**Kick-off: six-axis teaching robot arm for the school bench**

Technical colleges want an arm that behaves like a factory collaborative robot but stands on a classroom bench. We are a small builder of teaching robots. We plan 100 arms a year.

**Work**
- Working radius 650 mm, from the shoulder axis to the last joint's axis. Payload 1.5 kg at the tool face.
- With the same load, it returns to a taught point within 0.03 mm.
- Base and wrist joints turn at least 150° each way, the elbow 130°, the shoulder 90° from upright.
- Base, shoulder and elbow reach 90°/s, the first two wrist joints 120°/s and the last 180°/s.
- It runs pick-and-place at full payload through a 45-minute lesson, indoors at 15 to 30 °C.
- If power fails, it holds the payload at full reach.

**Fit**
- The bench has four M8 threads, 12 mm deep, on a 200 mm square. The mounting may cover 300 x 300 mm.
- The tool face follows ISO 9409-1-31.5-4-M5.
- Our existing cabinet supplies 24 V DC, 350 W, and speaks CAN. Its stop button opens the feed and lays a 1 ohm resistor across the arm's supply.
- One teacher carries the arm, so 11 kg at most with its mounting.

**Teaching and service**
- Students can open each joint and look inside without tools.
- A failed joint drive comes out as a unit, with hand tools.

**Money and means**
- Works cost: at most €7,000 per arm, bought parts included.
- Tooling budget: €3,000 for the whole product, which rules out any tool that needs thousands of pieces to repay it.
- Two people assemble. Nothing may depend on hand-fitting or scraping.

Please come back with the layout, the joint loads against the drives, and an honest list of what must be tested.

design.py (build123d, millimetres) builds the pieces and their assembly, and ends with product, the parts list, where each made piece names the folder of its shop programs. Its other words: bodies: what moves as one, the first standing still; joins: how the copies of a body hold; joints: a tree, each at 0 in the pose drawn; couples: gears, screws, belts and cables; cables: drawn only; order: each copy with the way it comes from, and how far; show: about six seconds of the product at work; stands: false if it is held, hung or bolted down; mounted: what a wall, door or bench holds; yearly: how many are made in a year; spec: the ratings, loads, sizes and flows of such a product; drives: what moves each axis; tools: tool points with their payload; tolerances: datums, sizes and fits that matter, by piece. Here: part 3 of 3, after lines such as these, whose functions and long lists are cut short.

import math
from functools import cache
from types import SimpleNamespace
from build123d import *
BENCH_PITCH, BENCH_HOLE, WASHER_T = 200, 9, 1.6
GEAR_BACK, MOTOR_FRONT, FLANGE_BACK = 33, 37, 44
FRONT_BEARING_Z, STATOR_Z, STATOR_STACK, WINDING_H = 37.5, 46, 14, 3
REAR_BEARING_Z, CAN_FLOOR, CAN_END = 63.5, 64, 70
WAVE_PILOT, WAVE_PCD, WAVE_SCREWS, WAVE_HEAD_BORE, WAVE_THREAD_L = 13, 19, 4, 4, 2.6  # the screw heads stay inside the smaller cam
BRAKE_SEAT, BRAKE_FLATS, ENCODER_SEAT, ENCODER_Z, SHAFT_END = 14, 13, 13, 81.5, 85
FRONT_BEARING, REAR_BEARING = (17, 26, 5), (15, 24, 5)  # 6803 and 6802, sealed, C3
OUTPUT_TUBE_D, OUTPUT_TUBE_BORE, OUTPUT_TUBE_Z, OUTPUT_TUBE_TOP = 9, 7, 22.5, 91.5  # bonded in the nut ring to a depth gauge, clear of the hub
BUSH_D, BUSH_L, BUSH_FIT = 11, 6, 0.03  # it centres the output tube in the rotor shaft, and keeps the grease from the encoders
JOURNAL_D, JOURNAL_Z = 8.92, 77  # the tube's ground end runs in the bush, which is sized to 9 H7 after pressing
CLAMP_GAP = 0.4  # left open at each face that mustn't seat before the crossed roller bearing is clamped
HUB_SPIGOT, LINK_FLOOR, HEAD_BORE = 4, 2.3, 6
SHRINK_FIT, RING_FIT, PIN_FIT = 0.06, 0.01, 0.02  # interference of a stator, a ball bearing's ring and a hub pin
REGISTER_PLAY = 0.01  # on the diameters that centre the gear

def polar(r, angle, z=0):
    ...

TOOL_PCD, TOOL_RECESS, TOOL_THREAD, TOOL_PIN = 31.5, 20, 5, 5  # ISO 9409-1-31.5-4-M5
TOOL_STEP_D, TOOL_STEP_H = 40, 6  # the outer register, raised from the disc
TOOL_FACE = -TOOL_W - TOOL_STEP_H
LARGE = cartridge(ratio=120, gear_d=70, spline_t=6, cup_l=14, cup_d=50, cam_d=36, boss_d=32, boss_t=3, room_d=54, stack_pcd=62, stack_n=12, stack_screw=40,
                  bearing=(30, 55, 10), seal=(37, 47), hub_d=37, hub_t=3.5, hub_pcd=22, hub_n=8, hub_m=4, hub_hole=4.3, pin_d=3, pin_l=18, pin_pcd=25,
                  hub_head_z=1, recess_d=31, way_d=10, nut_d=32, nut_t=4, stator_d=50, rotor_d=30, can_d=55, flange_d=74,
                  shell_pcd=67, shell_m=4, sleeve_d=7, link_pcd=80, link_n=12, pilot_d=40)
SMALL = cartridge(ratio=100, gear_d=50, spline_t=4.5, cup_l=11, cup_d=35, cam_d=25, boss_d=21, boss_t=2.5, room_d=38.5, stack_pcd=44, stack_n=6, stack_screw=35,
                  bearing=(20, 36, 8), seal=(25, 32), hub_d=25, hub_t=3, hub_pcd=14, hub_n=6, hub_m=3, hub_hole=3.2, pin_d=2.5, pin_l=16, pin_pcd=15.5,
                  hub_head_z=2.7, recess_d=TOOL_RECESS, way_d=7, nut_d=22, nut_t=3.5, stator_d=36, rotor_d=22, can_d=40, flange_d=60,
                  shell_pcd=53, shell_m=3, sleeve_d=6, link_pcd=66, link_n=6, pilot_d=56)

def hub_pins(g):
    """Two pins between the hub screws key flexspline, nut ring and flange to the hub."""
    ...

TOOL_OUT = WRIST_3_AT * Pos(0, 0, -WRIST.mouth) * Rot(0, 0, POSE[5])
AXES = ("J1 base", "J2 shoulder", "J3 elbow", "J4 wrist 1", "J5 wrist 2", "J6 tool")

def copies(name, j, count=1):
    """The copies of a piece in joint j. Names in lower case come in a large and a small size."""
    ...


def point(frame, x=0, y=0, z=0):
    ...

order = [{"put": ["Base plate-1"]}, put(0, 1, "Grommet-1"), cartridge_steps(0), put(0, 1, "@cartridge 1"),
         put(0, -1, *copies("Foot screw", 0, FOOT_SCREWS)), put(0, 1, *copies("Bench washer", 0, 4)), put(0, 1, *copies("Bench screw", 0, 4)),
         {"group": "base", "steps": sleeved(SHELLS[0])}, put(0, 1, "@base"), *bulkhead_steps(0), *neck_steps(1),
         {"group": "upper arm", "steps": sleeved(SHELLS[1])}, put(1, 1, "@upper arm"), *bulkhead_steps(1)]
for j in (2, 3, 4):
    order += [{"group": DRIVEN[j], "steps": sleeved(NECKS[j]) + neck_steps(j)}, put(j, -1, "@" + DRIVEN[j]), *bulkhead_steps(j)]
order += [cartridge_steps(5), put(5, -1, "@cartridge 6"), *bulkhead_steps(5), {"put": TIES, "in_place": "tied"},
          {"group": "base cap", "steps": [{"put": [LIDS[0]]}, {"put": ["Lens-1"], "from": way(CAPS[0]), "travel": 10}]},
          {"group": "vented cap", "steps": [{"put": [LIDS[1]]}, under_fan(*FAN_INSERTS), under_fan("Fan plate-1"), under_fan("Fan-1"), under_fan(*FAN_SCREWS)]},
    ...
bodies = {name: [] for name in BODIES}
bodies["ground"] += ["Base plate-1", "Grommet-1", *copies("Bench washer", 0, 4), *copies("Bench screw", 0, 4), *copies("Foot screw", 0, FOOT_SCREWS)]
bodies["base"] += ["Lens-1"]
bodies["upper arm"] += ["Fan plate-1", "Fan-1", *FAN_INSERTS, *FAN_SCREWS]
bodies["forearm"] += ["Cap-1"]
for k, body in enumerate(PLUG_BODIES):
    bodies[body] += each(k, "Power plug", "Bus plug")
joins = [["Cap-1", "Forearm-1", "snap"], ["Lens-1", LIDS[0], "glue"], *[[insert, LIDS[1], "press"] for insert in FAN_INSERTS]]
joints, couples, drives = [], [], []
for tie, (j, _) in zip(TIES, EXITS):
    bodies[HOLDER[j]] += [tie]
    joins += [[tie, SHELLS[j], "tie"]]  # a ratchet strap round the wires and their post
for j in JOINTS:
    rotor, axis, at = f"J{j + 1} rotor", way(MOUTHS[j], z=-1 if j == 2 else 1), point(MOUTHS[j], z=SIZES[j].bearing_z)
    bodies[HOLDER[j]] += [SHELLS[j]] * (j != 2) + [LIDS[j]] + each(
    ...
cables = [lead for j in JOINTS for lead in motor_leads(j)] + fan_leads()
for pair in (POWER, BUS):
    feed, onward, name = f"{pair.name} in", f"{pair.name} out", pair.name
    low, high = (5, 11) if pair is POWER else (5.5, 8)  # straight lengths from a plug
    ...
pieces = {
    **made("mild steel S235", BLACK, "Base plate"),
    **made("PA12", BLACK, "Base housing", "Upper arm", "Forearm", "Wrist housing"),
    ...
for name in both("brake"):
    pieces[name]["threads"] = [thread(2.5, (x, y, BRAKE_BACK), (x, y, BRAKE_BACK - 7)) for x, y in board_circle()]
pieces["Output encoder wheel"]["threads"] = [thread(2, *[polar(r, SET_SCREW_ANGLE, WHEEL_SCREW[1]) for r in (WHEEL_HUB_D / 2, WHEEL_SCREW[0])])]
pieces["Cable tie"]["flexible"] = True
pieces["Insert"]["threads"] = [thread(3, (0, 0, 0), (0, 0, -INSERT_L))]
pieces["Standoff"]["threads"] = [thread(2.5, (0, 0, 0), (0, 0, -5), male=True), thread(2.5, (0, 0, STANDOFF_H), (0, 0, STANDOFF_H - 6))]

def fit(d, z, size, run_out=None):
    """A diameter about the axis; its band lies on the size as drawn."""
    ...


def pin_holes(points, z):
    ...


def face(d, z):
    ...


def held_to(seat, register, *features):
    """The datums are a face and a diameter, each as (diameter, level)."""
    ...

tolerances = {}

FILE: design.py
for size, g, flanges in (("Large", LARGE, ("Foot", "Seam flange")), ("Small", SMALL, ("Cone flange", "Tool flange"))):
    bore, outside, width = g.bearing
    seat, inner = (outside, g.bearing_z + width / 2), bore - REGISTER_PLAY
    tolerances[f"{size} gear housing"] = held_to(
        (outside - 3, g.bearing_z), seat, fit(*seat, "H6"), fit(g.gear_d, g.spline_z, "H6", 0.02), fit(g.seal[1], g.seal_z + 2, "H8"),
        face(g.body_d - 1.6, MOTOR_FRONT - CLAMP_GAP), face(outside + 2, g.bearing_back - CLAMP_GAP))
    tolerances[f"{size} gear spacer"] = {"general": "ISO 2768-mK", "datums": [[*polar(g.room_d / 2, 100)[:2], g.bearing_back]],
                                         "features": [fit(g.gear_d - 0.1, g.spline_z - 3, "h8"), face(g.room_d + 1.5, g.spline_z)]}
    rim = (g.gear_d - REGISTER_PLAY, GEAR_BACK + 2)
    tolerances[f"{size} bearing plate"] = held_to(
        (g.room_d + 1.5, GEAR_BACK), rim, fit(*rim, "h6"), fit(FRONT_BEARING[1] - RING_FIT, FRONT_BEARING_Z + 2, "JS6", 0.02),
        fit(g.stator_seat - 2 * REGISTER_PLAY, MOTOR_FRONT + 1, "h6", 0.02), face(g.room_d + 1.5, MOTOR_FRONT))
    stator = (g.stator_seat, STATOR_Z + 5)
    tolerances[f"{size} motor housing"] = held_to(
        (g.stator_d + 3, MOTOR_FRONT), stator, fit(*stator, "JS7"), fit(REAR_BEARING[1] - RING_FIT, REAR_BEARING_Z + 3, "JS6", 0.02))
    spigot = (inner, g.bearing_back - 1)
    tolerances[f"{size} output hub"] = held_to(
        (bore + 3, g.bearing_back), spigot, fit(*spigot, "h6"), fit(g.boss_d, g.cup_z + 0.4, "H6", 0.02), *pin_holes(hub_pins(g), g.cup_z - 2))
    tolerances[f"{size} nut ring"] = {"general": "ISO 2768-mK", "features": [fit(OUTPUT_TUBE_D + 0.03, g.nut_z + 2, "H7"), *pin_holes(hub_pins(g), g.nut_z + 2)]}
    for name in flanges:
        spigot = (inner, g.bearing_z + 2)
        tolerances[name] = held_to(
            (bore + 2, g.bearing_z), spigot, fit(*spigot, "h6"), fit(g.seal[0], g.seal_z + 2, "h9"),
            face(g.way_d + 2, g.bearing_back - HUB_SPIGOT - CLAMP_GAP), *pin_holes(hub_pins(g), g.bearing_z + 2))
tolerances["Tool flange"]["features"] += [fit(TOOL_RECESS, TOOL_FACE + 3, "H7"), fit(TOOL_STEP_D, TOOL_FACE + 3, "h8"),
                                          {"at": [TOOL_PCD / 2, 0, TOOL_FACE + 3], "size": "H7"}]
journal = (FRONT_BEARING[0] + RING_FIT, FRONT_BEARING_Z + 2)
tolerances["Rotor shaft"] = held_to(
    (FRONT_BEARING[0] + 1, FRONT_BEARING_Z), journal, fit(*journal, "js6"), fit(REAR_BEARING[0] - 0.03, REAR_BEARING_Z + 2, "js6", 0.02),
    fit(WAVE_PILOT - REGISTER_PLAY, GEAR_BACK - 1, "h6", 0.02), fit(BRAKE_SEAT - 0.04, CAN_END + 3, "js8"),
    fit(ENCODER_SEAT - 0.04, ENCODER_Z + 1, "js8"), fit(BUSH_D, SHAFT_END - 3, "H7", 0.02))
tolerances["Output tube"] = {"general": "ISO 2768-mK", "features": [fit(JOURNAL_D, SHAFT_END, "h6")]}

product = {
    "name": "ARM-EDU-65 educational six-axis robot arm",
    "yearly": 100,
    "pieces": pieces, "bodies": bodies, "joins": joins, "joints": joints, "couples": couples, "drives": drives, "order": order,
    "cables": cables, "tolerances": tolerances,
    "tools": [{"on": "Tool flange-1", "at": point(TOOL_OUT, z=TOOL_FACE), "payload_kg": 1.5}],
    # The bench screws go into M8 threads in the stand
    "stands": False, "mounted": ["Base plate-1", *copies("Bench screw", 0, 4)],
    "show": [{"move": dict(zip(AXES, pose)), "seconds": 1.2} for pose in (
        (-60, -48, -5, -63, 0, -90), (-60, -10, -25, -5, 0, -90), (35, 0, -45, -30, 70, 0), (110, -55, -20, -55, 0, 90), (0, 0, 0, 0, 0, 0))],
    "spec": {"grams": 8700, "volts": 24, "watts": 350, "mates": [["Base plate-1", f"holes {BENCH_PITCH}"], ["Tool flange-1", f"PCD {TOOL_PCD}"]]},
}
